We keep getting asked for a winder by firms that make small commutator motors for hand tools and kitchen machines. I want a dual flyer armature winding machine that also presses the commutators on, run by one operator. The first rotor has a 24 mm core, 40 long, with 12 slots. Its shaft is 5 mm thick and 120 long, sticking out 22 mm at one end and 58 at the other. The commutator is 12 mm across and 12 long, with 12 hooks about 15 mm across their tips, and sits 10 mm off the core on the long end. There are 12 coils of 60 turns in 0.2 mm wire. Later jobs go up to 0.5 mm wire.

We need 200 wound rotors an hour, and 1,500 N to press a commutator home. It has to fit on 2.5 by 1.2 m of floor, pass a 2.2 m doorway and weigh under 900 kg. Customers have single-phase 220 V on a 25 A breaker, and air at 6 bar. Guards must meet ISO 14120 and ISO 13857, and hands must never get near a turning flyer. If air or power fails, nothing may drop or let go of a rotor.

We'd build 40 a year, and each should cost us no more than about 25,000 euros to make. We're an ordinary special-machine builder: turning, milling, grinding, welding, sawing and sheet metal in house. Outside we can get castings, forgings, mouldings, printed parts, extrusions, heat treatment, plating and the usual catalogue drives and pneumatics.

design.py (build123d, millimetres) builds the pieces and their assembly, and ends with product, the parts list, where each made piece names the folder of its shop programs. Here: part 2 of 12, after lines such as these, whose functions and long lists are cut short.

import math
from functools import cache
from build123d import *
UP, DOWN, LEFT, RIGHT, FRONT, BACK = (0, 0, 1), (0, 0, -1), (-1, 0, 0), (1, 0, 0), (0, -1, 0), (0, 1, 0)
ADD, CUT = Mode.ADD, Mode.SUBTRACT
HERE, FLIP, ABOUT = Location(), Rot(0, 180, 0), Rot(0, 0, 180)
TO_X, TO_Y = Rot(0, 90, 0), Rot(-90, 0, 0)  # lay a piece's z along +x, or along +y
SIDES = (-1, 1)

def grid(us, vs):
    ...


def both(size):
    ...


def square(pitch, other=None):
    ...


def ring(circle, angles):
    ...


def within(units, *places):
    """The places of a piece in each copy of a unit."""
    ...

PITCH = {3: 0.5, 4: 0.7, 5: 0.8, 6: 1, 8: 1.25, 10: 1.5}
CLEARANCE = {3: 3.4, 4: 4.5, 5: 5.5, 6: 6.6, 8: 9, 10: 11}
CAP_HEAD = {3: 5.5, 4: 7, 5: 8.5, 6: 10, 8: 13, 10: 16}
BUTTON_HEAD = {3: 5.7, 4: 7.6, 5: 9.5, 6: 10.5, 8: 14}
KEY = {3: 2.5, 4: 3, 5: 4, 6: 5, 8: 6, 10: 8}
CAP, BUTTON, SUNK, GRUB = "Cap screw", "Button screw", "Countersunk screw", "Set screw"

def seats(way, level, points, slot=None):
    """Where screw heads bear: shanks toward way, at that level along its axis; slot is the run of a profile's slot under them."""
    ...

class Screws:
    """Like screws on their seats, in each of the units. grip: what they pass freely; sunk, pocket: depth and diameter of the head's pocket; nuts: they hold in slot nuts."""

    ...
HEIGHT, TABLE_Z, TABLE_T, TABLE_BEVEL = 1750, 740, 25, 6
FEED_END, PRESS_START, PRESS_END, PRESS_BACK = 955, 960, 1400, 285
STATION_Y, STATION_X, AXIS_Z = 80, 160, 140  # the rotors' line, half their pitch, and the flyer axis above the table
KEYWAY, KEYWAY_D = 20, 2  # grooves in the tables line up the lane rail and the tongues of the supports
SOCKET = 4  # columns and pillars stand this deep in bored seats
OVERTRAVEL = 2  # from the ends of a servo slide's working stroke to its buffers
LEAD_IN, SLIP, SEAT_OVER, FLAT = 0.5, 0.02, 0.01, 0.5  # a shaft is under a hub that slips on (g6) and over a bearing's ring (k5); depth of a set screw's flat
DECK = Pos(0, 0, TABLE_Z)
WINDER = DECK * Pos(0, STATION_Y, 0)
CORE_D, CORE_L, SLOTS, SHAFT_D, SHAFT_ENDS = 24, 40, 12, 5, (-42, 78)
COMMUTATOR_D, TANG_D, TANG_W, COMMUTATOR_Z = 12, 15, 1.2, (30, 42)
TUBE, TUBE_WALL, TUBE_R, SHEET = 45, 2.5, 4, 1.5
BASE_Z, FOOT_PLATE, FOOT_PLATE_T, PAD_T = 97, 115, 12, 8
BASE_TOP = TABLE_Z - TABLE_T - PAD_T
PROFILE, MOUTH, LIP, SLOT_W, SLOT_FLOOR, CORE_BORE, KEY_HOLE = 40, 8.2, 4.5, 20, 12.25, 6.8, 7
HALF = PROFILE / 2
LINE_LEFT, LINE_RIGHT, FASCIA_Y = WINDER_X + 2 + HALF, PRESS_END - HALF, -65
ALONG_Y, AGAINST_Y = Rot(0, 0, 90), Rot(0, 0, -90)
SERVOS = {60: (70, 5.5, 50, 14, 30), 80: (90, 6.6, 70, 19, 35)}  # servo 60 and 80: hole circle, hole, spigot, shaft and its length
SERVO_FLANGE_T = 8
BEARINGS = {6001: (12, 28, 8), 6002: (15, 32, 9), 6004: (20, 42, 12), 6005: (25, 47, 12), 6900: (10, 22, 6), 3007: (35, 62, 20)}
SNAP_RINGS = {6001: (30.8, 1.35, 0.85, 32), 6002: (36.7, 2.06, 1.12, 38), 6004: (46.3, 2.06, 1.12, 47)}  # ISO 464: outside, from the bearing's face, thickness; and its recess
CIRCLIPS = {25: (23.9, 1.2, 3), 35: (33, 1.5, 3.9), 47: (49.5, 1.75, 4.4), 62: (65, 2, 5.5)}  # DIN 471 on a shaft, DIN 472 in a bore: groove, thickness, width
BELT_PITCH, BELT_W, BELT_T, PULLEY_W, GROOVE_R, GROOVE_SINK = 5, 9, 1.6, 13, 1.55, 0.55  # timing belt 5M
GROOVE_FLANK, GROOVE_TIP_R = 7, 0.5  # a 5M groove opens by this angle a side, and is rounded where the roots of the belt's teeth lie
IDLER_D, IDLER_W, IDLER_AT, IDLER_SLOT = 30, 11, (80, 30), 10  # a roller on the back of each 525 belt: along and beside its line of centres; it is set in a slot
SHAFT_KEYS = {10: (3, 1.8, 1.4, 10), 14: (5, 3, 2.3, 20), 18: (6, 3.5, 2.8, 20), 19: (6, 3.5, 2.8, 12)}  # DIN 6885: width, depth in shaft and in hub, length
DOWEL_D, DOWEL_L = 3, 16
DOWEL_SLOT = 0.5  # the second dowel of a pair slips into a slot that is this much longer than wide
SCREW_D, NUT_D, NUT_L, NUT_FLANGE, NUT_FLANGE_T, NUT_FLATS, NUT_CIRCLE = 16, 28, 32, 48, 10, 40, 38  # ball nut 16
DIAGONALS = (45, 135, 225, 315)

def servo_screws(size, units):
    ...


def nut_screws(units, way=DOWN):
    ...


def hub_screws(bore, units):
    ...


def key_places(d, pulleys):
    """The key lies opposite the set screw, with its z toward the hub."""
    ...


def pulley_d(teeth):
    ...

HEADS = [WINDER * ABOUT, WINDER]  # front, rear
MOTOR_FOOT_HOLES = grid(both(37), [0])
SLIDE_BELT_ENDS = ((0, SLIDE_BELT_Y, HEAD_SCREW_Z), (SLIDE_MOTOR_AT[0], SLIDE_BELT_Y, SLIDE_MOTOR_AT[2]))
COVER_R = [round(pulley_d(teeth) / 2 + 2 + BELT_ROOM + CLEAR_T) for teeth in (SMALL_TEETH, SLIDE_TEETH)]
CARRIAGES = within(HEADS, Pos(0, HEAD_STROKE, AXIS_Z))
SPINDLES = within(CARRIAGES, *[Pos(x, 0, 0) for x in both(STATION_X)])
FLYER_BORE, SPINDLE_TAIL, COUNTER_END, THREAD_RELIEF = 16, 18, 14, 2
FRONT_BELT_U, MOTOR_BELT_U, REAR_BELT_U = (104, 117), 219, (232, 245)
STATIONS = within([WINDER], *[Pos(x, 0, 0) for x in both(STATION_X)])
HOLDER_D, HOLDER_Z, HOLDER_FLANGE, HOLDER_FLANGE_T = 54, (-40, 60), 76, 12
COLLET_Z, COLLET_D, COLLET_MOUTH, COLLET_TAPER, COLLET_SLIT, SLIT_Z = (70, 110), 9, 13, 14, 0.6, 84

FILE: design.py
INDEX_END, INDEX_BELT_Z, INDEX_PLATE_Z, CLOSER_L, RELEASE_GAP, RELEASE_STROKE = -80, (-75, -62), (-88, -80), 42, 1, 3
CLOSER_COILS, CLOSER_FREE = 7, 49  # 560 N on the draw bar grip the shaft with 0.85 N m; two wires of 0.65 pull it round with 0.26
CLOSER_D, CLOSER_WIRE, DRAWBAR_D, DRAWBAR_END, DRAWBAR_TOP = 17.5, 3.5, 8, INDEX_END - CLOSER_L - 16, COLLET_Z[0] + 9
DRAWBAR_THREAD, DRAWBAR_FLATS, COLLET_FLATS, FLATS_L = 22, 6, 8, 7  # spanners hold the bar while its nut is set, and turn the collet off it
SHAFT_STOP, SHAFT_STOP_D, COLLET_LIFT = AXIS_Z + SHAFT_ENDS[0], 4.4, RELEASE_STROKE - RELEASE_GAP  # the bar's tip in the collet sets the rotor's height
RELEASE_BORE, RELEASE_ROD, RELEASE_SIZE, RELEASE_Z = 50, 20, 64, (-182, -140)
HOLDER_SCREWS = Screws(CAP, 5, 25, HOLDER_FLANGE_T, seats(DOWN, HOLDER_FLANGE_T, ring(65, (90, 210, 330))), STATIONS)
STANDOFF_AT, BELT_HOLE = square(220, 110), 44  # a new belt is passed round the draw bar through this hole in the plate
STANDOFF_SCREWS = Screws(CAP, 8, 75, -TABLE_T - INDEX_PLATE_Z[0], seats(UP, INDEX_PLATE_Z[0], STANDOFF_AT), [WINDER])
RELEASE_SCREWS = Screws(CAP, 6, 90, 82, seats(UP, INDEX_PLATE_Z[0] - 82, [(-25, -25), (25, 25)]), STATIONS, sunk=12)
INDEX_MOTOR = WINDER * Pos(0, 0, INDEX_PLATE_Z[0])
INDEX_MOTOR_SCREWS = servo_screws(60, [INDEX_MOTOR])
INDEX_IDLER_AT = [(s * IDLER_AT[0], s * IDLER_AT[1]) for s in SIDES]
INDEX_IDLER_REACH = [z + PULLEY_W / 2 - INDEX_PLATE_Z[1] for z in INDEX_BELT_Z]
INDEX_IDLER_SCREWS = Screws(CAP, 6, 16, 8, seats(UP, 0, INDEX_IDLER_AT), [INDEX_MOTOR])
INDEX_PLATE, INDEX_GUARD = (2 * STATION_X + 70, 140), INDEX_MOTOR * Rot(90, 0, 0)  # a pan under the plate closes round the belts
INDEX_GUARD_SCREWS = Screws(BUTTON, 5, 8, SHEET, seats(BACK, -SHEET, grid(both(110), [0])), [INDEX_GUARD])
DOUBLE_PULLEYS = within(CARRIAGES, Pos(0, FRONT_BELT_U[0], 0) * TO_Y * AGAINST_Y) + [WINDER * Pos(0, 0, INDEX_BELT_Z[0]) * AGAINST_Y]
TRIPLE_PULLEYS = within(CARRIAGES, Pos(0, MOTOR_BELT_U, 0) * TO_Y * AGAINST_Y)
DOUBLE_PULLEY_GRUBS, TRIPLE_PULLEY_GRUBS = hub_screws(COUNTER_END, DOUBLE_PULLEYS), hub_screws(COUNTER_END, TRIPLE_PULLEYS)
SPINDLE_PULLEYS = within(SPINDLES, Pos(0, REAR_BELT_U[0], 0) * TO_Y * AGAINST_Y) + within(STATIONS, Pos(0, 0, INDEX_BELT_Z[0]) * AGAINST_Y)
SPINDLE_PULLEY_GRUBS = hub_screws(SPINDLE_TAIL, SPINDLE_PULLEYS)

# ---------------------------------------------------------------- Lift: origin on the table at the middle of the rotors' line
COLUMN_D, COLUMN_H, COLUMN_AT, COLLAR_D, COLLAR_T = 30, 640, square(560, 290), 48, 12
LIFT_Z, CROWN_Z, LIFT_SIZE, CROWN_SIZE, LIFT_TRAVEL, LIFT_LEAD = (360, 380), (574, 589), (620, 350), (610, 340), 52, 5
COLUMNS = [WINDER * Pos(x, y, 0) for x, y in COLUMN_AT]
COLUMN_SCREWS = Screws(CAP, 10, 35, TABLE_T - SOCKET, seats(UP, -TABLE_T, [(0, 0)]), COLUMNS)
FLANGE_BUSHES = {30: (45, 64, 58, 10, 60, 6), 16: (28, 37, 48, 6, 38, 4), 20: (32, 108, 42, 8, 43, 5)}  # LM 30, 16, 20: outside, length, flange, its thickness, hole circle, screw


def bush_holes(d):
    return ring(FLANGE_BUSHES[d][4], (90, 270) if d == 16 else DIAGONALS)


def bush_screws(d, length, units):
    _, _, _, t, _, screw = FLANGE_BUSHES[d]
    return Screws(CAP, screw, length, t, seats(DOWN, t, bush_holes(d)), units)


LIFT_BUSHES = within(COLUMNS, Pos(0, 0, LIFT_Z[1]))
LIFT_BUSH_SCREWS = bush_screws(30, 25, LIFT_BUSHES)
SPRING_Z, SPRING_D, SPRING_WIRE = (80, LIFT_Z[1] + 10 - 64), 42, 3.5
SPRING_COILS, SPRING_FREE = 36, 320  # at mid stroke the four bear the lift's 220 N
LIFT_SCREW_AT, LIFT_MOTOR_X, LIFT_BEARING_L = (0, -95), -70, 27
LIFT_SCREW = WINDER * Pos(*LIFT_SCREW_AT, 0)
LIFT_NUT = LIFT_SCREW * Pos(0, 0, LIFT_Z[1] + NUT_FLANGE_T) * FLIP
LIFT_NUT_SCREWS = nut_screws([LIFT_NUT], UP)
LIFT_BEARING = LIFT_SCREW * Pos(0, 0, CROWN_Z[0])
LIFT_BEARING_SCREWS = Screws(CAP, 4, 20, 10, seats(UP, -10, ring(44, DIAGONALS)), [LIFT_BEARING])  # FK 12 mount
LIFT_MOTOR = LIFT_BEARING * Pos(LIFT_MOTOR_X, 0, 0) * ABOUT
LIFT_MOTOR_SEAT = 9  # the motor hangs in slots of the crown, and is drawn aside to take up the belt
LIFT_MOTOR_SCREWS = Screws(CAP, 5, 25, LIFT_MOTOR_SEAT + SERVO_FLANGE_T, seats(DOWN, LIFT_MOTOR_SEAT, ring(SERVOS[60][0], DIAGONALS)), [LIFT_MOTOR], sunk=6)
LIFT_BELT_Z = CROWN_Z[1] + 2
LIFT_PULLEY = LIFT_SCREW * Pos(LIFT_MOTOR_X, 0, LIFT_BELT_Z) * AGAINST_Y
LIFT_PULLEY_GRUB = hub_screws(14, [LIFT_PULLEY])
SCREW_PULLEYS = within(HEADS, Pos(SLIDE_BELT_ENDS[0]) * TO_Y * AGAINST_Y) + [LIFT_SCREW * Pos(0, 0, LIFT_BELT_Z) * AGAINST_Y]
SCREW_PULLEY_GRUBS = hub_screws(10, SCREW_PULLEYS)
PRINT_WALL, PRINT_LUG, PRINT_LUG_T = 2, 14, 4  # the belt's printed cover
LIFT_COVER, LIFT_COVER_LUGS = LIFT_SCREW * Pos(LIFT_MOTOR_X / 2, 0, CROWN_Z[1]), grid([0], both(COVER_R[0] + PRINT_LUG / 2))
LIFT_COVER_SCREWS = Screws(BUTTON, 4, 10, PRINT_LUG_T, seats(DOWN, PRINT_LUG_T, LIFT_COVER_LUGS), [LIFT_COVER])
STOP_AT = grid(both(225), [-140])
STOP_RODS = [WINDER * Pos(x, y, CROWN_Z[0]) for x, y in STOP_AT]
STOP_ROD_SCREWS = Screws(CAP, 8, 30, 15, seats(DOWN, 15, [(0, 0)]), STOP_RODS)
LIFT_END, LIFT_BUFFER_T = LIFT_TRAVEL + OVERTRAVEL, 3
STOP_ROD_END, STOP_BOLT_Z = LIFT_Z[1] + LIFT_END + LIFT_BUFFER_T - CROWN_Z[0], LIFT_Z[0] - LIFT_END - LIFT_BUFFER_T - CROWN_Z[0]
STOP_BOLT_D, STOP_BOLT_L, STOP_THREAD_L = 12, 140, 16

# Shields over the commutators: the outer ones hang from the lift plate, the inner ones from the cross bar
SHIELD_END, SHIELD_NOTCH, SHIELD_STROKE, BAR_Z, BAR_SIZE, BAR_GUIDE_X, BAR_GUIDE_L = 222, (8, 7), 8, (482, 495), (356, 30), 119, 170
STEM_D, SHIELD_FLATS, STEM_Z, STEM_FOOT, SHIELD_THREAD_Z = 12, 22, (SHIELD_END + 40, BAR_Z[1] + 21), SHIELD_END + 30, (LIFT_Z[0], LIFT_Z[0] + 16)
INNER_SHIELD_D, SHIELD_BORE, SHIELD_ROOM, NOTCH_FLATS = 17.75, 18, 45, 13.4
SHIELD_D, SHIELD_NOSE_D, SHIELD_NOSE_Z = 20, 22, (SHIELD_END + 3, SHIELD_END + 16)  # the outer one swells to its nose between these heights, below the nozzle's path
SHIELD_CYLINDER, SHIELD_CYLINDER_L = WINDER * Pos(0, 0, LIFT_Z[1]), 55
SHIELD_CYLINDER_SCREWS = Screws(CAP, 5, 30, 20, seats(UP, -20, [(-14, -14), (14, 14)]), [SHIELD_CYLINDER])
BAR_GUIDES = [WINDER * Pos(x, 0, BAR_Z[1]) for x in both(BAR_GUIDE_X)]
BAR_GUIDE_SCREWS = Screws(CAP, 6, 16, 6.5, seats(UP, -6.5, [(0, 0)]), BAR_GUIDES, sunk=6.5)
BAR_SCREW = Screws(CAP, 6, 16, 6.5, seats(DOWN, BAR_Z[0] + 6.5, [(0, 0)]), [WINDER], sunk=6.5)
BAR_BUSHES = [WINDER * Pos(x, 0, CROWN_Z[1]) for x in both(BAR_GUIDE_X)]
BAR_BUSH_SCREWS = bush_screws(16, 16, BAR_BUSHES)
EDGE_TAP, EDGE_TAP_L, BAR_TAPS_X, CROWN_TAPS_X = 6, 9, [*both(170), *both(100)], both(250)  # tapped holes in the front edges of the cross bar and the crown, for brackets

# Wire clamps: origin at the hook's tip, z along the clamp, +y toward its flyer. Left of each rotor is the front flyer's clamp, right of it the rear one's
CLAMP_X, CLAMP_Z, CLAMP_TILT, CLAMP_SHIFT = 30, 218, 5, 14
CLAMP_STROKE, CLAMP_RESERVE = 6, 2  # the blade's lift, and the stroke that its cylinder has left when it is on the anvil
HOOK_FLOOR, HOOK_WINDOW, HOOK_BACK, HOOK_GUIDE, HOOK_NECK, HOOK_THREAD, HOOK_BORE = 2, 6, 0.5, 44, 67, 16.5, 13
BLADE_D, BLADE_HEAD, CLAMP_BODY, CLAMP_NOSE, CLAMP_TAIL, CLAMP_PISTON, CLAMP_SEAT, CLAMP_SPOT = 5, (50, 75), (122, 214), 14, 22, 160, 227, 28
# A ring tooth of 90 degrees on the blade kinks the wire six times in the anvil's groove: it holds 0.65 wire, which breaks at 80 N, with over 100 N
TOOTH_LAND, TOOTH_H = (2.9, 3.5), 0.6
TOOTH_Z = HOOK_FLOOR - TOOTH_H
CLAMP_SPRING_D, CLAMP_SPRING_WIRE, CLAMP_SPRING_COILS, CLAMP_SPRING_FREE = 12, 1.6, 12, 53  # 99 N on the wire; 128 N when air lifts the blade with 173
CLAMP_SPRING_L = CLAMP_BODY[0] - CLAMP_NOSE - BLADE_HEAD[1]
CLAMP_AT = within([Pos(x, 0, CLAMP_Z) for x in both(STATION_X)], *within([ABOUT, HERE], Pos(CLAMP_X, 0, 0) * Rot(0, CLAMP_TILT, 0)))
CLAMPS = within([WINDER], *CLAMP_AT)
MINI_RAIL_PITCH, MINI_TOP = 40, 16  # mini rail 15, mini block 15
CARRIER_Y, CARRIER_Z, CARRIER_RAIL_L, LUG_X = (-40, 157), (LIFT_Z[1] + MINI_TOP, LIFT_Z[1] + MINI_TOP + 10), 300, (48, 60)
CARRIER_RAILS = [WINDER * Pos(0, y, LIFT_Z[1]) for y in CARRIER_Y]
CARRIER_BLOCKS = within(CARRIER_RAILS, *[Pos(x, 0, 0) for x in both(110)])


def mini_rail_screws(count, units):
    return Screws(CAP, 3, 12, 5.5, seats(DOWN, 5.5, [(MINI_RAIL_PITCH * (k - (count - 1) / 2), 0) for k in range(count)]), units, sunk=4.5)


def mini_block_screws(units, sunk):
    return Screws(CAP, 3, 8, 4.5, seats(DOWN, MINI_TOP + 4.5, square(20, 25)), units, sunk=sunk)


CARRIER_RAIL_SCREWS, CARRIER_BLOCK_SCREWS = mini_rail_screws(8, CARRIER_RAILS), mini_block_screws(CARRIER_BLOCKS, 5.5)
SHIFTER_AT, SHIFTER_SIZE, SHIFTER_L = (106, -95), 42, 130
SHIFTER, SHIFTER_ROD = WINDER * Pos(*SHIFTER_AT, sum(CARRIER_Z) / 2), SHIFTER_AT[0] - LUG_X[1]
SHIFTER_SCREWS = Screws(CAP, 5, 25, 20, seats(UP, -SHIFTER_SIZE / 2 - 20, [(15, -14), (70, 14)]), [SHIFTER])
LUG_SCREW = Screws(CAP, 5, 20, 12, seats(RIGHT, -SHIFTER_ROD - 12, [(0, 0)]), [SHIFTER])
# On the carrier, a stage moves each side's two clamps toward their flyers to catch the leads. The rear ones go on behind the lane, and take their wires out of the transfer's way
STAGE_X, STAGE_W, STAGE_H, STAGE_END, STAGE_MOTOR_L, STAGE_SLIDER = 60, 32, 30, 8, 45, (5, 35)
STAGE_STROKES, CATCH_AT, CATCH_ANGLE = (12, 126), (13, 10), 35  # front and rear; shift and reach of a clamp that catches, and its flyer's lean toward it
BRIDGES, BRIDGE_Y, BRIDGE_T, BRIDGE_FINGER_T = HEADS, (18, 50), 20, 10
BRIDGE_Z = (CARRIER_Z[1] + STAGE_H, CARRIER_Z[1] + STAGE_H + BRIDGE_T)
STAGES = within(BRIDGES, Pos(STAGE_X, 0, CARRIER_Z[1]))
STAGE_SCREWS = [Screws(CAP, 4, 16, 10, seats(UP, -10, [(-10, 0), (10, stroke + 16)]), [stage]) for stage, stroke in zip(STAGES, STAGE_STROKES)]
BRIDGE_SCREWS = Screws(CAP, 5, 16, 10, seats(DOWN, STAGE_H + 10, [(-8, 13), (8, 28)]), STAGES, sunk=BRIDGE_T - 10)
# Each bridge stands on its stage and, by a foot, on an outrigger rail: two leads that tear with 80 N press on the one and lift the other with 230 N
OUTRIGGER_AT, OUTRIGGER_L, OUTRIGGER_END = (-93, sum(BRIDGE_Y) / 2), 180, 27
OUTRIGGER_BLOCKS = within(BRIDGES, Pos(*OUTRIGGER_AT, CARRIER_Z[1]) * ALONG_Y)
OUTRIGGERS = [place * Pos(stroke + OUTRIGGER_END - OUTRIGGER_L / 2, 0, 0) for place, stroke in zip(OUTRIGGER_BLOCKS, STAGE_STROKES)]
OUTRIGGER_SCREWS, OUTRIGGER_BLOCK_SCREWS = mini_rail_screws(5, OUTRIGGERS), mini_block_screws(OUTRIGGER_BLOCKS, STAGE_H - MINI_TOP - 4.5)
BRIDGE_FOOT_SCREWS = Screws(CAP, 5, 20, 10, seats(DOWN, STAGE_H + 10, grid([0], both(10))), OUTRIGGER_BLOCKS, sunk=BRIDGE_T - 10)

# ---------------------------------------------------------------- Transfer: origin on the table, midway between the two rotors that it carries
TRANSFER_X, TRANSFER_LEAD, DIP = 645, 20, 50
TRANSFER = WINDER * Pos(TRANSFER_X, 0, 0)
LANE_Y, LANE_SCREW_Z, LANE_RAIL_X, RAIL_PITCH, BLOCK_TOP = 94, 56, (-85, 755), 60, 30  # rail 20, square block 20
LANE = WINDER * Pos(0, LANE_Y, 0)
LANE_SCREW, LANE_RAIL = LANE * Pos(0, 0, LANE_SCREW_Z), LANE * Pos(0, 0, -KEYWAY_D)
LANE_RAIL_SCREWS = Screws(CAP, 5, 20, 9, seats(DOWN, 9, [(LANE_RAIL_X[0] + 50 + RAIL_PITCH * k, 0) for k in range(13)]), [LANE_RAIL], sunk=8.5)
NIPPLE_Z, NIPPLE_ROOM = 24, 10  # a block's grease nipple runs into a hole in the pedestal, so that the buffer has its whole stroke
SADDLE_X, SADDLE_W, SADDLE_TOP, END_BUFFER, END_BUFFER_Z = (-80, 100), 44, 80, 8, 34
LANE_BLOCKS = within([TRANSFER * Pos(0, LANE_Y, -KEYWAY_D)], *within([ABOUT, HERE], Pos(42, 0, 0)))
LANE_BLOCK_SCREWS = Screws(CAP, 5, 45, 40, seats(DOWN, BLOCK_TOP + 40, square(36, 32)), LANE_BLOCKS, sunk=12)
LANE_NUT = TRANSFER * Pos(SADDLE_X[1], LANE_Y, LANE_SCREW_Z) * TO_X
LANE_NUT_SCREWS = nut_screws([LANE_NUT])
PEDESTAL_T, PEDESTAL_W, PEDESTAL_FOOT = 24, 38, 58
PEDESTAL_X = (SADDLE_X[0] - OVERTRAVEL - END_BUFFER, TRANSFER_X + SADDLE_X[1] + NUT_FLANGE_T + OVERTRAVEL + END_BUFFER)  # their inner faces
PEDESTALS = [LANE * Pos(PEDESTAL_X[0], 0, 0) * ABOUT, LANE * Pos(PEDESTAL_X[1], 0, 0)]
PEDESTAL_SCREWS = Screws(CAP, 5, 25, 14, seats(DOWN, 14, grid([PEDESTAL_T / 2], both((PEDESTAL_W + PEDESTAL_FOOT) / 4))), PEDESTALS)
LANE_MOTOR_X, COUPLING_X, BELL_L = 848, (802, 835), 48
LANE_KEYWAY = (PEDESTAL_X[0] - PEDESTAL_T - 8, LANE_MOTOR_X + 8)
LANE_MOTOR = LANE_SCREW * Pos(LANE_MOTOR_X, 0, 0) * Rot(0, -90, 0)
LANE_MOTOR_PLATE = LANE * Pos(LANE_MOTOR_X - BELL_L / 2, 0, 0) * ALONG_Y
LANE_MOTOR_SCREWS = servo_screws(60, [LANE_MOTOR])
LANE_PLATE_SCREWS = Screws(CAP, 5, 30, 20, seats(DOWN, 20, MOTOR_FOOT_HOLES), [LANE_MOTOR_PLATE])
COUPLING_GRUB_X = (COUPLING_X[0] + 6, COUPLING_X[1] - 6)
COUPLING_GRUBS = Screws(GRUB, 4, 6, 0, [s for d, x in zip((10, 14), COUPLING_GRUB_X) for s in seats(DOWN, d / 2 - FLAT + 6, [(x, 0)])], [LANE_SCREW], sunk=5)
UPRIGHT_W, UPRIGHT_Y, UPRIGHT_Z, DIP_RAIL_X, DIP_RAIL_L = 288, (62, LANE_Y - SADDLE_W / 2), (32, 295), 128, 195
UPRIGHT_SCREWS = Screws(CAP, 6, 16, 4, seats(BACK, UPRIGHT_Y[1] - 4, grid(both(42), (39, 72))), [TRANSFER], sunk=6)
ON_UPRIGHT = Rot(90, 0, 0) * ALONG_Y  # x up, z to the front
DIP_RAILS = [TRANSFER * Pos(x, UPRIGHT_Y[0], UPRIGHT_Z[1] - DIP_RAIL_L / 2) * ON_UPRIGHT for x in both(DIP_RAIL_X)]
DIP_RAIL_SCREWS = mini_rail_screws(5, DIP_RAILS)
GRIP_BAR_W, GRIP_BAR_Y, LOWER_BAR_Z, UPPER_BAR_Z = 376, (38, UPRIGHT_Y[0] - MINI_TOP), (152, 203), (219, 255)
GRIP_Z, GRIPPER_SIZE = (180, 239), (30, 15)
DIP_BLOCKS = [TRANSFER * Pos(x, UPRIGHT_Y[0], sum(z) / 2) * ON_UPRIGHT for z, x in grid((LOWER_BAR_Z, UPPER_BAR_Z), both(DIP_RAIL_X))]
DIP_BLOCK_SCREWS = mini_block_screws(DIP_BLOCKS, 3.5)
DIP_CYLINDER_Y, DIP_CYLINDER_Z, YOKE_Z = UPRIGHT_Y[1] + 20, (205, 308), (152, 164)
DIP_CYLINDER = TRANSFER * Pos(0, DIP_CYLINDER_Y, 0)
DIP_CYLINDER_SCREWS = Screws(CAP, 5, 12, 4, seats(BACK, UPRIGHT_Y[1] - 4, [(-16, 260), (16, 286)]), [TRANSFER], sunk=6)
PORT, RAM_PORT, PORT_L, MOUTH_Z = (9.73, 0.907), (13.16, 1.337), 6, (10, 23)  # G1/8 port, G1/4 port; a fitting's mouths for its line and for the pilot line
DIP_PORTS = [DIP_CYLINDER * s for z, way in ((275, DOWN), (245, UP)) for s in seats(LEFT, 22, [(0, z)], way)]  # down, up
# A drag chain rolls in a trough in front of the lane, from the middle of the travel; its radius is ten diameters of the tubes in it
CHAIN_AT, CHAIN_W, CHAIN_R, CHAIN_H, CHAIN_END_L, CHAIN_HOLE = (434, 131), 16, 40, 11, 24, 14
CHAIN_END = (100, CHAIN_H + 2 * CHAIN_R)
CHAIN_ENDS = [DECK * Pos(*CHAIN_AT, 0), TRANSFER * Pos(CHAIN_END[0], UPRIGHT_Y[0], CHAIN_END[1]) * Rot(90, 0, 0)]
CHAIN_SCREWS = Screws(BUTTON, 4, 10, 3, seats(DOWN, 3, grid([-10], both(15))), CHAIN_ENDS)
TROUGH, TROUGH_X, TROUGH_W, TROUGH_H = DECK * Pos(0, CHAIN_AT[1], 0), (20, 320), 22, 12
TROUGH_SCREWS = Screws(BUTTON, 4, 8, SHEET, seats(DOWN, SHEET, grid((35, 290), [0])), [TROUGH])
# Under the grippers at home, two nests hold the rotors as high as the collets do
LOAD_NESTS = [TRANSFER * Pos(x, 0, 0) for x in both(STATION_X)]
LOAD_NEST_T, LOAD_NEST_FLOOR, LOAD_NEST_TOP, LOAD_RIB_TOP = 16, SHAFT_STOP, 113, 128
LOAD_NEST_SCREWS = Screws(CAP, 5, 20, 10, seats(DOWN, 10, grid([0], (-30, 18))), LOAD_NESTS)
YOKE_ROD_SCREW = Screws(CAP, 6, 16, 5.5, seats(UP, YOKE_Z[1] - 5.5, [(0, 0)]), [DIP_CYLINDER], sunk=6.5)
YOKE_SCREWS = Screws(CAP, 4, 12, 3.5, seats(BACK, GRIP_BAR_Y[1] - 3.5, grid(both(11), (169, 243))), [TRANSFER], sunk=4.5)
REGULATOR = TRANSFER * Pos(87, UPRIGHT_Y[0], UPRIGHT_Z[1])
REGULATOR_SCREWS = Screws(CAP, 4, 10, 3, seats(FRONT, 13, grid(both(12), [-8])), [REGULATOR])
GRIPPERS = [TRANSFER * Pos(x, 0, z) for z, x in grid(GRIP_Z, both(STATION_X))]  # origin on the rotor's axis
GRIPPER_SCREWS = Screws(CAP, 3, 10, 4, seats(BACK, GRIP_BAR_Y[0] - 4, grid([0], both(11.5))), GRIPPERS)
FINGER_AT, FINGER_X, FINGER_T, FINGER_SWING = (10, 24), (15, 18.5), 8, 90
FINGERS, JAW_Y, JAW_LEDGE = within(GRIPPERS, HERE, FLIP), (-14, 13), 1.2
LEDGE_GAP, JAW_SEAT = 1, CORE_D + 0.1  # with the dip down, the ledges swing in this far under a core in its nest or collet, and the core slides between the shut jaws
CARRIED_Z = AXIS_Z + DIP - LEDGE_GAP
JAW_PITCH, JAW_GROOVE, JAW_BACK = 18, 6, FINGER_X[0] + 1.5  # a jaw's groove fits the width and the round tip of its finger, and two screws hold it there
RIB_X, RIB_RELIEF, RIB_POINT = (CORE_D / 2 - 0.5, CORE_D / 2 - 0.4), 3.5, (CORE_D / 2 - 1.1, 0.2)  # the flanks of the jaw's rib, the cutter's room beside them, and a corner of its tapered edge
JAW_SCREWS = Screws(CAP, 3, 8, FINGER_X[1] - FINGER_X[0], seats(LEFT, FINGER_X[1], grid(both(JAW_PITCH / 2), [0])), FINGERS)
COVER, COVER_X, COVER_H, COVER_D = DECK * Pos(0, -55, 0), (LINE_LEFT + HALF + 1, 934), 130, 90
COVER_SCREWS = Screws(BUTTON, 5, 10, SHEET, seats(DOWN, SHEET, grid((500, 832), [14])), [COVER])

# ---------------------------------------------------------------- Commutator press: origin on the table, on the ram's axis
PRESS = DECK * Pos((PRESS_START + PRESS_END) / 2, -40, 0)
BOLSTER_SIZE, BOLSTER_T, HEAD_PLATE_Z, PILLAR_AT, PRESS_STROKE = (310, 190), 28, (463, 488), square(256, 130), 70
PRESS_RISE, PRESS_ROD_D, PRESS_PISTON, PRESS_SPIGOT_L = 20, 32, 630, 29  # the ram rises this much further for loading: a shaft then passes 20 over the commutator
PRESS_LINK_D = 20  # the rod between the tandem's two pistons, which takes its area off the lower one
RAM_RANGE, RAM_TRAVEL = (-PRESS_RISE, PRESS_STROKE), PRESS_RISE + PRESS_STROKE
PILLARS = [PRESS * Pos(x, y, BOLSTER_T - SOCKET) for x, y in PILLAR_AT]
PILLAR_L = HEAD_PLATE_Z[0] - BOLSTER_T + 2 * SOCKET
PILLAR_FOOT_SCREWS = Screws(CAP, 10, 35, 13, seats(UP, -13, [(0, 0)]), PILLARS, sunk=11)
PILLAR_HEAD_SCREWS = Screws(CAP, 10, 35, 10, seats(DOWN, PILLAR_L + 10, [(0, 0)]), PILLARS, sunk=11)
BOLSTER_SCREWS = Screws(CAP, 10, 35, 17, seats(DOWN, 17, square(160, 140)), [PRESS], sunk=11)
NEST_SIZE, NEST_BLOCK_TOP, NEST_TOP, NEST_PLAY, TANG_Z = 62, 82, 98.5, 0.05, 99
TANG_GROOVE, TANG_GROOVE_Z = (TANG_D + 2, TANG_W + 0.2), TANG_Z - 2.5
NEST_FLOOR = TANG_Z - COMMUTATOR_Z[1] + COMMUTATOR_Z[0]
NEST_BLOCK_SCREWS = Screws(CAP, 6, 30, 21, seats(UP, BOLSTER_T - 21, grid(both(20), [0])), [PRESS], sunk=7)
NEST_SCREWS = Screws(CAP, 4, 12, 5, seats(DOWN, NEST_BLOCK_TOP + 5, grid(both(21), [0])), [PRESS])
NEST_DOWEL_AT, NEST_DOWEL_Z = [(-21, -10), (21, 10)], (BOLSTER_T - DOWEL_L / 2, NEST_BLOCK_TOP + NEST_SCREWS.grip - DOWEL_L)  # they keep the nest on the ram's axis
BOLSTER_DOWEL_FLOOR = NEST_DOWEL_Z[0] - 2
RAM_Z, RAM_STEP, CAGE_TOP, CELL_Z, RAM_GUIDE_X, TIE_Z, CYLINDER_TOP = (313, 354), 330, 415, (368, 420), 70, (743, 761), 816
PRESS_CYLINDER_SCREWS = Screws(CAP, 8, 30, 16, seats(UP, HEAD_PLATE_Z[1] - 16, square(46.5)), [PRESS], sunk=9)  # ISO cylinder front 50
RAM_PORTS = [PRESS * s for y, z in ((34, CYLINDER_TOP - 20), (32, HEAD_PLATE_Z[1] + 50)) for s in seats(FRONT, y, [(0, z)], LEFT)]
RAM_REEDS = [PRESS_PISTON + 5 - end for end in RAM_RANGE[::-1]]
ROD_THREAD_Z = (CELL_Z[1] - 20, CELL_Z[1] + 12)  # the rod is turned in the load cell to set the commutator's place, and locked by its nut
RAM_BUSHES = [PRESS * Pos(x, 0, HEAD_PLATE_Z[1]) for x in both(RAM_GUIDE_X)]
RAM_BUSH_SCREWS = bush_screws(20, 20, RAM_BUSHES)
RAM_GUIDES = [PRESS * Pos(x, 0, RAM_Z[1]) for x in both(RAM_GUIDE_X)]
RAM_GUIDE_L = TIE_Z[0] - RAM_Z[1]
RAM_GUIDE_SCREWS = Screws(CAP, 8, 30, 15, seats(UP, -15, [(0, 0)]), RAM_GUIDES, sunk=9)
TIE_SCREWS = Screws(CAP, 8, 20, 9, seats(DOWN, RAM_GUIDE_L + 9, [(0, 0)]), RAM_GUIDES, sunk=9)
PRESS_CORE_Z = TANG_Z + COMMUTATOR_Z[0] + PRESS_STROKE  # the core hangs long end down; the stroke sets the commutator's place
PUNCH_FLOOR, PUNCH_END, PUNCH_SHANK = PRESS_CORE_Z - SHAFT_ENDS[0], PRESS_CORE_Z + CORE_L / 2 + 0.5, 12
PUNCH_BORE, MAGNET, MAGNET_SINK = SHAFT_D + 0.03, (10, 5.2, 3), 0.2  # a ring magnet in the punch's nose holds the core up
SLOT_KEY_Z = (125, 205)  # the core stays on the key's blade with the ram right up
PUNCH_SHOULDER = SLOT_KEY_Z[1] + PRESS_STROKE + 3
BACK_BAR_Y, BACK_BAR_Z, BACK_BAR_W, KEY_PLATE_Y = (80, 92), (115, 187), 352, (70, 80)
SADDLE_CLAMPS = [PRESS * Pos(x, y, BACK_BAR_Z[0]) for x, y in PILLAR_AT if y > 0]
SADDLE_CLAMP_SCREWS = Screws(CAP, 6, 16, 8, seats(BACK, 7, grid(both(35), (18, 54))), SADDLE_CLAMPS)
KEY_PLATE_SCREWS = Screws(CAP, 5, 12, 4, seats(BACK, KEY_PLATE_Y[1] - 4, grid(both(26), (128, 151, 174))), [PRESS], sunk=6)
SLOT_KEY_SCREWS = Screws(CAP, 5, 20, 10, seats(FRONT, KEY_PLATE_Y[1], grid([0], (215, 275))), [PRESS])
DISPLAY = PRESS * Pos(-191.5, -30, HEAD_PLATE_Z[1])
DISPLAY_SCREWS = Screws(CAP, 4, 20, 14, seats(UP, -14, grid([45], (-12, 18))), [DISPLAY], sunk=11)
COLLARS = [*[p * Pos(0, 0, z) for z in (SPRING_Z[0] - COLLAR_T, CROWN_Z[0] - COLLAR_T, CROWN_Z[1]) for p in COLUMNS], *within(SADDLE_CLAMPS, Pos(0, 0, -COLLAR_T))]
COLLAR_GRUBS = Screws(GRUB, 6, 8, 0, seats(BACK, -COLUMN_D / 2 - 8, [(0, COLLAR_T / 2)]), COLLARS, sunk=2)

# ---------------------------------------------------------------- Tensioner rack, left of the winder
BOOM_D, BOOM_X, BOOM_Y, BOOM_Z, BOOM_HOLDER_X = 40, (-785, -303), both(170), 775, -327
RACK_X, RACK_Y, RACK_Z, RACK_W, RACK_SLIT = -672, both(490), (714, 741), 48, 2
STALK_X, STALK_D, STALK_Z, TENSIONER_Y, TENSIONER_Z, STALK_BLOCK_T = -630, 16, (698, 958), (-460, -300, 300, 460), 892, 27
BOOM_HOLDER_W, BOOM_HOLDER_FOOT, BOOM_HOLDER_H, OVER_BOOM = 56, 90, 65, BOOM_Z + BOOM_D / 2 + 4
BOOM_HOLDERS = [Pos(BOOM_HOLDER_X, y, TABLE_Z) for y in BOOM_Y]
BOOM_HOLDER_SCREWS = Screws(CAP, 8, 30, 12, seats(DOWN, 12, grid([12], both(36))), BOOM_HOLDERS)
BOOM_GRUBS = Screws(GRUB, 8, 10, 0, seats(DOWN, BOOM_Z - TABLE_Z + BOOM_D / 2 + 10, [(10, 0)]), BOOM_HOLDERS)
RACK = Pos(RACK_X, 0, RACK_Z[1])
RACK_CLAMPS = [RACK * Pos(0, y, 0) for y in BOOM_Y]
RACK_CLAMP_SCREWS = Screws(CAP, 6, 30, 20, seats(UP, -20, grid([0], both(22))), RACK_CLAMPS, sunk=7)
PINCH_SCREWS = Screws(CAP, 6, 40, 24, seats(BACK, -23, grid(both(12), [67])), RACK_CLAMPS, sunk=7)

STALK_BLOCKS = [RACK * Pos(0, y, 0) for y in TENSIONER_Y]
STALK_BLOCK_SCREWS = Screws(CAP, 8, 30, 15, seats(DOWN, 15, [(0, 0)]), STALK_BLOCKS, sunk=12)
STALK_GRUBS = Screws(GRUB, 6, 8, 0, seats(BACK, -STALK_D / 2 - 8, [(STALK_X - RACK_X, STALK_BLOCK_T / 2)]), STALK_BLOCKS, sunk=5)
TENSIONERS = [Pos(STALK_X, y, TENSIONER_Z) for y in TENSIONER_Y]  # origin on the stalk, level with the case's underside
TENSIONER_X, TENSIONER_H, TENSIONER_T, TENSIONER_KNOB_Z = (9, 143), 220, 60, 30
TENSIONER_WHEELS = [(158, 84, 24), (177, 96, 14), (160, 30, 24), (154, 204, 16), (152, 150, 10), (156, -12, 16)]  # x, z, diameter
TENSIONER_DIAL, TENSIONER_FELT, TENSIONER_PEGS, PEG = Pos(118, 0, TENSIONER_H), Pos(-38, 0, 202) * Rot(0, -54, 0), (60, 180), 4


# ================================================================ Features, used inside BuildPart
# A size is a length (centred) or a pair of ends. Across an axis, u and v are the other two coordinates in their order.
PLANES, WAYS, ORIGIN = {"x": Plane.YZ, "y": Plane.XZ, "z": Plane.XY}, {"x": RIGHT, "y": BACK, "z": UP}, [(0, 0)]
THROUGH = 4000


def span(size):
    return (min(size), max(size)) if isinstance(size, tuple) else (-size / 2, size / 2)


def first_plane(axis, ends):
    return PLANES[axis].offset(span(ends)[0] * (-1 if axis == "y" else 1))


def pull(sketch, axis, ends, mode):
    extrude(sketch.sketch, span(ends)[1] - span(ends)[0], dir=WAYS[axis], mode=mode)


def slab(axis, ends, u, v, radius=0, bevel=0, at=ORIGIN, mode=ADD):
    """Extruded rectangles, with round or bevelled corners."""
    (u0, u1), (v0, v1) = span(u), span(v)
    with BuildSketch(first_plane(axis, ends)) as s:
        with Locations(*[(a + (u0 + u1) / 2, b + (v0 + v1) / 2) for a, b in at]):
            RectangleRounded(u1 - u0, v1 - v0, radius) if radius else Rectangle(u1 - u0, v1 - v0)
        if bevel:
            chamfer(s.vertices(), bevel)
    pull(s, axis, ends, mode)


def block(x, y, z, mode=ADD):
    slab("z", z, x, y, mode=mode)


def rounds(axis, ends, d, at=ORIGIN, mode=ADD):
    with BuildSketch(first_plane(axis, ends)) as s:
        with Locations(*at):
            Circle(d / 2)
    pull(s, axis, ends, mode)


def bore(axis, d, ends=THROUGH, at=ORIGIN):
    rounds(axis, ends, d, at, CUT)


def slot(axis, ends, d, length, at, turn=0):
    """Slots for screws, with that length between their centres."""
    with BuildSketch(first_plane(axis, ends)) as s:
        with Locations(*at):
            SlotCenterToCenter(length, d, rotation=turn)
    pull(s, axis, ends, CUT)


def dowel_holes(axis, ends, at):
    """What slips over a pair of dowels has a round hole, and a slot that points at it."""
    (u0, v0), (u1, v1) = at
    bore(axis, DOWEL_D + SLIP, ends, at[:1])
    slot(axis, ends, DOWEL_D + SLIP, DOWEL_SLOT, at[1:], math.degrees(math.atan2(v1 - v0, u1 - u0)))


def rims(builder, axis, d, *levels):
    """The round edges of that diameter at these places along the axis."""
    edges = builder.edges().filter_by(GeomType.CIRCLE).filter_by(lambda e: abs(2 * e.radius - d) < 0.001)
    return [e for e in edges if any(abs(e.arc_center.dot(Vector(WAYS[axis])) - level) < 0.001 for level in levels)]


def lead_in(builder, axis, d, *levels):
    chamfer(rims(builder, axis, d, *levels), LEAD_IN)


def fit(builder, axis, d, mouth, floor, at=ORIGIN):
    """Bores that something fits in, with a lead-in at the mouth."""
    bore(axis, d, (mouth, floor), at)
    lead_in(builder, axis, d, mouth)


def inside_corners(builder, axis, radius):
    """Rounds the inside corners that run along the axis, as a cutter leaves them."""
    fillet([e for e in builder.edges().filter_by(Axis((0, 0, 0), WAYS[axis])) if e.is_interior], radius)


def tongue(x, y, sole=0):
    block(x, y, (sole + 0.2 - KEYWAY_D, sole))


def hexagon(ends, flats, mode=ADD):
    with BuildSketch(first_plane("z", ends)) as s:
        RegularPolygon(flats / 2, 6, major_radius=False)
    pull(s, "z", ends, mode)


def prism(axis, ends, points, radius=0, mode=ADD):
    with BuildSketch(first_plane(axis, ends)) as s:
        Polygon(*points, align=None)
        if radius:
            fillet(s.vertices(), radius)
    pull(s, axis, ends, mode)


def turned(axis, points, mode=ADD):
    """Revolves an outline of (diameter, place along the axis), which starts and ends on the axis."""
    outline = [(0, points[0][1]), *[(d / 2, at) for d, at in points], (0, points[-1][1])]
    with BuildSketch(Plane.XZ if axis == "z" else Plane.XY) as s:
        Polygon(*[p[::-1] if axis == "x" else p for p in outline], align=None)
    revolve(s.sketch, Axis((0, 0, 0), WAYS[axis]), mode=mode)


def stepped(axis, start, *steps, lead=0.5):
    """A shaft from start through steps of (diameter, end), with a lead-in at both ends."""
    points = [p for (d, end), begin in zip(steps, (start, *[e for _, e in steps])) for p in ((d, begin), (d, end))]
    (first, _), (last, end) = steps[0], steps[-1]
    turned(axis, [(first - 2 * lead, start), (first, start + lead), *points[1:-1], (last, end - lead), (last - 2 * lead, end)])


def folded(axis, ends, path, t=SHEET):
    """Sheet bent at right angles, inside radius t; path is its outside."""
    points = [Vector(*p) for p in path]
    runs = [(b - a).normalized() for a, b in zip(points, points[1:])]
    inward = [Vector(-r.Y, r.X) * math.copysign(t, runs[0].cross(runs[1]).Z) for r in runs]
    inner = [p + n for p, n in zip(points, [inward[0], *[a + b for a, b in zip(inward, inward[1:])], inward[-1]])]
    with BuildSketch(first_plane(axis, ends)) as s:
        with BuildLine():
            FilletPolyline(*points, radius=2 * t)
            FilletPolyline(*inner, radius=t)
            Line(points[0], inner[0])
            Line(points[-1], inner[-1])
        make_face()
    pull(s, axis, ends, ADD)


def pan(x, z, face, rim):
    """A sheet at y = face whose four edges are folded to y = rim."""
    (x0, x1), (z0, z1), bend = span(x), span(z), 2 * SHEET
    folded("z", (z0 + bend, z1 - bend), [(x0, rim), (x0, face), (x1, face), (x1, rim)])
    folded("x", (x0 + bend, x1 - bend), [(rim, z0), (face, z0), (face, z1), (rim, z1)])


def box_tube(axis, ends):
    slab(axis, ends, TUBE, TUBE, TUBE_R)
    slab(axis, ends, TUBE - 2 * TUBE_WALL, TUBE - 2 * TUBE_WALL, TUBE_R - TUBE_WALL, mode=CUT)


def slot_profile(axis, ends):
    """Profile 40 x 40 with four slots I8."""
    half_slot = [(HALF, MOUTH / 2), (HALF - LIP, MOUTH / 2), (HALF - LIP, SLOT_W / 2), (12, SLOT_W / 2), (HALF - SLOT_FLOOR, SLOT_W / 2 - 4.25)]
    with BuildSketch(first_plane(axis, ends)) as s:
        RectangleRounded(PROFILE, PROFILE, 2)
        with PolarLocations(0, 4):
            Polygon(*half_slot, *[(u, -v) for u, v in half_slot[::-1]], align=None, mode=CUT)
        with Locations(*square(30)):
            Rectangle(6, 6, mode=CUT)
        Circle(CORE_BORE / 2, mode=CUT)
    pull(s, axis, ends, ADD)


def belt_teeth(axis, ends, teeth, centre=(0, 0), flanked=False):
    """A rim with the grooves of timing belt 5M; the bought pulleys are drawn without their flanks and round tips"""
    rim = pulley_d(teeth) / 2
    foot = Vector(0, GROOVE_R).rotate(Axis.Z, GROOVE_FLANK)
    mouth = foot + Vector(GROOVE_R, 0).rotate(Axis.Z, GROOVE_FLANK)
    with BuildSketch(first_plane(axis, ends)) as s:
        with Locations(centre):
            Circle(rim)
            with PolarLocations(rim - GROOVE_SINK, teeth):
                Circle(GROOVE_R, mode=CUT)
                if flanked:
                    Polygon((foot.X, -foot.Y), (mouth.X, -mouth.Y), mouth, foot, align=None, mode=CUT)
        if flanked:
            fillet(s.vertices().sort_by_distance(centre)[-2 * teeth:], GROOVE_TIP_R)
    pull(s, axis, ends, ADD)


def sink(spots, d, start, end):
    """Bores along each seat's screw, between two depths."""
    with Locations(*within(spots, Pos(0, 0, -(start + end) / 2))):
        Cylinder(d / 2, end - start, mode=CUT)


def holes(builder, *sets, at=None):
    """Clearance holes for the screws that pass through the piece, with their counterbores or countersinks."""
    for screws in sets:
        spots = screws.meeting(builder.part, 0, screws.grip, at)
        sink(spots, CLEARANCE[screws.d], -screws.sunk, screws.grip)
        if screws.sunk:
            sink(spots, screws.pocket, -screws.sunk, 0)
        if screws.kind == SUNK:
            with Locations(*spots):
                Cone(screws.d / 2, 1.12 * screws.d, 0.62 * screws.d, align=(Align.CENTER, Align.CENTER, Align.MAX), mode=CUT)


def taps(builder, *sets, at=None):
    """Tapped holes for the screws that end in the piece: two pitches past the tip and drilled two more, or through where little would be left."""
    for screws in sets:
        d, pitch, tip = screws.d, PITCH[screws.d], screws.length
        spots = screws.meeting(builder.part, screws.grip, tip, at)
        if screws.kind == GRUB:
            sink(spots, d, -screws.sunk, tip + 2)
        elif screws.meeting(builder.part, tip + 4 * pitch + d / 2, tip + 4 * pitch + d / 2, at):
            sink(spots, d, screws.grip, tip + 2 * pitch)
            sink(spots, round(d - pitch, 1), tip + 2 * pitch, tip + 4 * pitch)
        else:
            sink(spots, d, screws.grip, tip + 4 * pitch + d)


def flats(builder, *sets, at=None):
    """A flat under each set screw that bears on the piece."""
    for screws in sets:
        with Locations(*screws.meeting(builder.part, screws.length, screws.length, at)):
            Box(2 * screws.d, 2 * screws.d, screws.length, align=(Align.CENTER, Align.CENTER, Align.MAX), mode=CUT)


def key_seats(d, pulleys, at):
    """Closed keyways under the pulleys, in a shaft that stands at that place."""
    width, _, _, length = SHAFT_KEYS[d]
    with BuildSketch(*[Plane(at.inverse() * place) for place in key_places(d, pulleys)]) as s:
        SlotOverall(length, width)
    extrude(s.sketch, width, mode=CUT)


def spanner_flats(across, ends):
    for s in SIDES:
        block(THROUGH, (s * across / 2, s * across), ends, CUT)


def reed_switches(x, y, *levels):
    """The switches that a cylinder carries in the grooves of its barrel."""
    for z in levels:
        block(x, y, (z - 11, z + 11))


def grease_nipple(start, way, at):
    for d, ends in ((7, (0, 3)), (4.5, (3, 5)), (6, (5, 8))):
        rounds("x", tuple(start + way * end for end in ends), d, [at])


def barbs(width, height, t):
    """Catches at both ends of a body that snaps into a panel t thick."""
    for s in SIDES:
        prism("x", width, [(t, s * (height / 2 - 0.5)), (t, s * (height / 2 + 0.5)), (t + 4, s * (height / 2 - 0.5))])


def grow(size, by):
    return (span(size)[0] - by, span(size)[1] + by)


# ================================================================ Standard parts
@cache
def make_screw(kind, d, length):
    with BuildPart() as p:
        tip = min(0.6, 0.12 * d)
        shank = [(d - 2 * tip, -length), (d, tip - length)]
        top = {CAP: d, BUTTON: 0.55 * d, SUNK: 0, GRUB: 0}[kind]
        if kind == CAP:
            turned("z", [*shank, (d, 0), (CAP_HEAD[d], 0), (CAP_HEAD[d], 0.9 * d), (0.9 * CAP_HEAD[d], top)])
        elif kind == BUTTON:
            turned("z", [*shank, (d, 0), (BUTTON_HEAD[d], 0), (BUTTON_HEAD[d], 0.08 * d), (0.82 * BUTTON_HEAD[d], 0.34 * d), (0.48 * BUTTON_HEAD[d], top)])
        else:
            turned("z", [*shank, (d, -0.62 * d), (2.24 * d, 0)] if kind == SUNK else [*shank, (d, 0)])
        hexagon((top - 0.45 * d, top), KEY[d] if kind == CAP else 0.5 * d if kind == GRUB else 0.6 * d, CUT)
    return p.part


@cache
def make_nut(d, flats, height):
    with BuildPart() as p:
        hexagon((0, height), flats)
        bore("z", d)
    return p.part


@cache
def make_slot_nut():
    """Hammer nut for slot I8: it goes in through the mouth and turns a quarter."""
    with BuildPart() as p:
        slab("z", (-8, -LIP), 7.8, 16, 1.5)
        rounds("z", (-LIP, -1.5), 7.8)
        bore("z", 5)
    return p.part


@cache
def make_ring(outside, inside, height):
    with BuildPart() as p:
        rounds("z", (0, height), outside)
        bore("z", inside)
    return p.part


def make_inner_ring(number):
    d, outside, width = BEARINGS[number]
    return make_ring(d + 0.32 * (outside - d), d, width)


@cache
def make_outer_ring(number):
    """A snap ring, if it has one, is near the face at z = 0."""
    d, outside, width = BEARINGS[number]
    with BuildPart() as p:
        rounds("z", (0, width), outside)
        if number in SNAP_RINGS:
            ring_d, start, t, _ = SNAP_RINGS[number]
            rounds("z", (start, start + t), ring_d)
        bore("z", d + 0.32 * (outside - d) + 0.4)
    return p.part


@cache
def make_lock_nut(d, outside, height):
    """Slotted shaft nut; its raised face bears on the inner ring only."""
    with BuildPart() as p:
        turned("z", [(d + 5, 0), (d + 5, 1), (outside, 1), (outside, height)])
        bore("z", d)
        slab("z", THROUGH, 4, 4, at=ring(outside, (0, 90, 180, 270)), mode=CUT)
    return p.part


@cache
def make_circlip(d):
    """It stands on z = 0, open toward +x, with an eye for the pliers at each end."""
    groove, t, width = CIRCLIPS[d]
    free = groove + math.copysign(2 * width, d - groove)
    eyes = ring(free, both(900 / free))
    with BuildPart() as p:
        rounds("z", (0, t), max(groove, free))
        bore("z", min(groove, free))
        rounds("z", (0, t), width + 1, eyes)
        block((0, THROUGH), 10, THROUGH, CUT)
        bore("z", 2, at=eyes)
    return p.part


@cache
def make_flange_nut():
    with BuildPart() as p:
        hexagon((0, 8), 13)
        turned("z", [(17.9, 0), (17.9, 1.2), (13, 2.4)])
        bore("z", DRAWBAR_D)
    return p.part


@cache
def make_support_sleeve(length):
    """The inner rings and spacers of a screw support, which the lock nut clamps on the screw."""
    with BuildPart() as p:
        stepped("z", 0, (18, 3), (26, length - 3), (18, length), lead=0.3)
        bore("z", 12)
    return p.part


def sleeve_room(axis, ends, at=ORIGIN):
    bore(axis, 18.2, at=at)
    bore(axis, 26.05, grow(ends, -2.98), at)


@cache
def make_speed_control(length, port, tube):
    """Elbow with a needle valve and two push-in mouths toward -x. On the short one the second is a branch; on the long one it opens a check valve."""
    with BuildPart() as p:
        stepped("z", -PORT_L, (port[0], 0), (round(port[0]) + 4, length), (5, length + 4), (9, length + 8), lead=0.3)
        for d, z in zip((tube, 4), MOUTH_Z):
            rounds("x", (-20, 0), d + 5, [(0, z)])
            bore("x", d, (-20, -10), [(0, z)])
    return p.part


@cache
def make_chain_bracket():
    """End of the drag chain: the lines come through its floor, and are strapped in it."""
    with BuildPart() as p:
        slab("z", (0, CHAIN_H + CHAIN_W / 2 + 2), (-CHAIN_END_L, 10), CHAIN_W + 4, 1)
        slab("z", (0, CHAIN_SCREWS.grip), (-16, -4), 40, 3)
        slab("x", (-CHAIN_END_L, 8), CHAIN_W, CHAIN_W, at=[(0, CHAIN_H)], mode=CUT)
        bore("z", CHAIN_HOLE, (0, CHAIN_H))
        holes(p, CHAIN_SCREWS)
    return p.part


@cache
def make_shaft_key(d):
    width, _, _, length = SHAFT_KEYS[d]
    with BuildPart() as p:
        with BuildSketch():
            SlotOverall(length, width)
        extrude(amount=width)
    return p.part


@cache
def make_dowel(d, length):
    with BuildPart() as p:
        stepped("z", 0, (d, length), lead=0.3)
    return p.part


@cache
def make_bearing_spacer(number, length):
    """Between the inner rings of a pair, so that the nut's force passes by the balls."""
    d = BEARINGS[number][0]
    with BuildPart() as p:
        stepped("z", 0, (d + 4, length), lead=0.3)
        bore("z", d + 0.5)
    return p.part


@cache
def make_idler(reach):
    """A smooth roller on a tapped stud; its ball bearing is left out"""
    with BuildPart() as p:
        stepped("z", 0, (16, reach - IDLER_W / 2), (IDLER_D, reach + IDLER_W / 2))
        bore("z", 6, (0, 14))  # M6
    return p.part


@cache
def make_servo_case(size, length):
    circle, hole, spigot, shaft, _ = SERVOS[size]
    with BuildPart() as p:
        slab("z", (-SERVO_FLANGE_T, 0), size, size, 4)
        slab("z", (22 - length, -SERVO_FLANGE_T), size, size, bevel=0.3 * size)
        rounds("z", (-length, 22 - length), size - 6)
        rounds("z", (0, 3), spigot)
        slab("x", (size / 2 - 6, size / 2 + 12), 18, 16, 2, at=[(0, 11 - length), (0, 42 - length)])  # encoder and power sockets
        bore("z", hole, (-SERVO_FLANGE_T, 0), ring(circle, DIAGONALS))
        bore("z", shaft + 0.04, (-14, 3))
        bore("z", 30.1, (-44.05, -13.95))
    return p.part


@cache
def make_servo_shaft(size):
    """With the key that it is sold with."""
    _, _, _, d, length = SERVOS[size]
    width, depth, *_ = SHAFT_KEYS[d]
    with BuildPart() as p:
        stepped("z", -44, (30, -14), (d, length))
        block(d, (-d, FLAT - d / 2), (5, length), CUT)
        block(width, (0, d / 2 + width - depth), (17, 29))
    return p.part


@cache
def make_pulley(teeth, d, tracks=1, flanged=True, hub=0):
    """Timing pulley for one belt or several side by side; its hub bears on a bearing's inner ring. Its keyway is in line with a groove, which times the shafts."""
    width, (key, _, depth, _) = tracks * PULLEY_W, SHAFT_KEYS[d]
    with BuildPart() as p:
        belt_teeth("z", (0, width), teeth)
        for k in range(tracks + 1 if flanged else 0):
            rounds("z", (max(k * PULLEY_W - 1, 0), min(k * PULLEY_W + 1, width)), pulley_d(teeth) + 4)
        if hub:
            rounds("z", (-hub, 0), d + 6)
        bore("z", d)
        block((-d / 2 - depth, 0), key, THROUGH, CUT)
        bore("x", 4, (0, THROUGH), [(0, PULLEY_W / 2)])
    return p.part


@cache
def make_belt(first, second, centres, idler=None):
    """A timing belt round two pulleys, the first at the origin and the second along +x, and under an idler on its +y side; its teeth are left off"""
    ends = ((PULLEY_W - BELT_W) / 2, (PULLEY_W + BELT_W) / 2)
    with BuildPart() as p:
        for over, mode in ((BELT_T, ADD), (0, CUT)):
            wheels = [(Vector(0, 0), pulley_d(first) / 2 + over, LEFT), (Vector(centres, 0), pulley_d(second) / 2 + over, RIGHT)]
            if idler:
                wheels.insert(1, (Vector(idler), over - BELT_T - IDLER_D / 2, BACK))
            spans = []
            for (a, ra, _), (b, rb, _) in zip(wheels, wheels[1:] + wheels[:1]):
                outward = (b - a).normalized().rotate(Axis.Z, math.degrees(math.acos((ra - rb) / (b - a).length)))
                spans.append((a + outward * ra, b + outward * rb))
            with BuildSketch(first_plane("z", ends)) as outline:
                with BuildLine():
                    for k, (centre, radius, way) in enumerate(wheels):
                        ThreePointArc(spans[k - 1][1], centre + Vector(way) * radius, spans[k][0])
                        Line(*spans[k])
                make_face()
            pull(outline, "z", ends, mode)
    return p.part


@cache
def make_ball_nut():
    with BuildPart() as p:
        rounds("z", (0, NUT_FLANGE_T), NUT_FLANGE)
        block(NUT_FLANGE, NUT_FLATS, (0, NUT_FLANGE_T), Mode.INTERSECT)
        rounds("z", (-NUT_L, 0), NUT_D)
        grease_nipple(1 - NUT_FLANGE / 2, -1, (0, NUT_FLANGE_T / 2))
        bore("z", SCREW_D + 0.04)
        bore("z", CLEARANCE[5], at=ring(NUT_CIRCLE, DIAGONALS))
    return p.part


@cache
def make_flange_bush(d):
    outside, length, flange, t, _, screw = FLANGE_BUSHES[d]
    top = t if length < 100 else 57  # the long one has its flange in the middle
    with BuildPart() as p:
        slab("z", (0, t), outside + 1 if d == 16 else flange, flange, 4)
        rounds("z", (top - length, top), outside)
        bore("z", d + 0.02)
        bore("z", CLEARANCE[screw], (0, t), bush_holes(d))
    return p.part


@cache
def make_collar():
    with BuildPart() as p:
        stepped("z", 0, (COLLAR_D, COLLAR_T), lead=1)
        bore("z", COLUMN_D + 0.02)
        taps(p, COLLAR_GRUBS)
    return p.part


def rail_section(ends, width, height, waist, play=0.0, mode=ADD):
    half = [(width / 2 + play, 0), (width / 2 + play, waist[0] + play), (0.36 * width + play, waist[0] + 1 + play), (0.36 * width + play, waist[1] - 1 - play),
            (width / 2 + play, waist[1] - play), (width / 2 + play, height + play)]
    prism("x", ends, half + [(-y, z) for y, z in half[::-1]], mode=mode)


@cache
def make_mini_rail(length, screws):
    with BuildPart() as p:
        rail_section(length, 15, 10, (4.5, 8))
        holes(p, screws)
    return p.part


@cache
def make_mini_block():
    with BuildPart() as p:
        block(42, 32, (4, MINI_TOP))
        rail_section(THROUGH, 15, 10, (4.5, 8), 0.02, CUT)
        taps(p, CARRIER_BLOCK_SCREWS)
    return p.part


# ================================================================ Bases
@cache
def make_leg():
    with BuildPart() as p:
        box_tube("z", (0, BASE_TOP - BASE_Z))
    return p.part
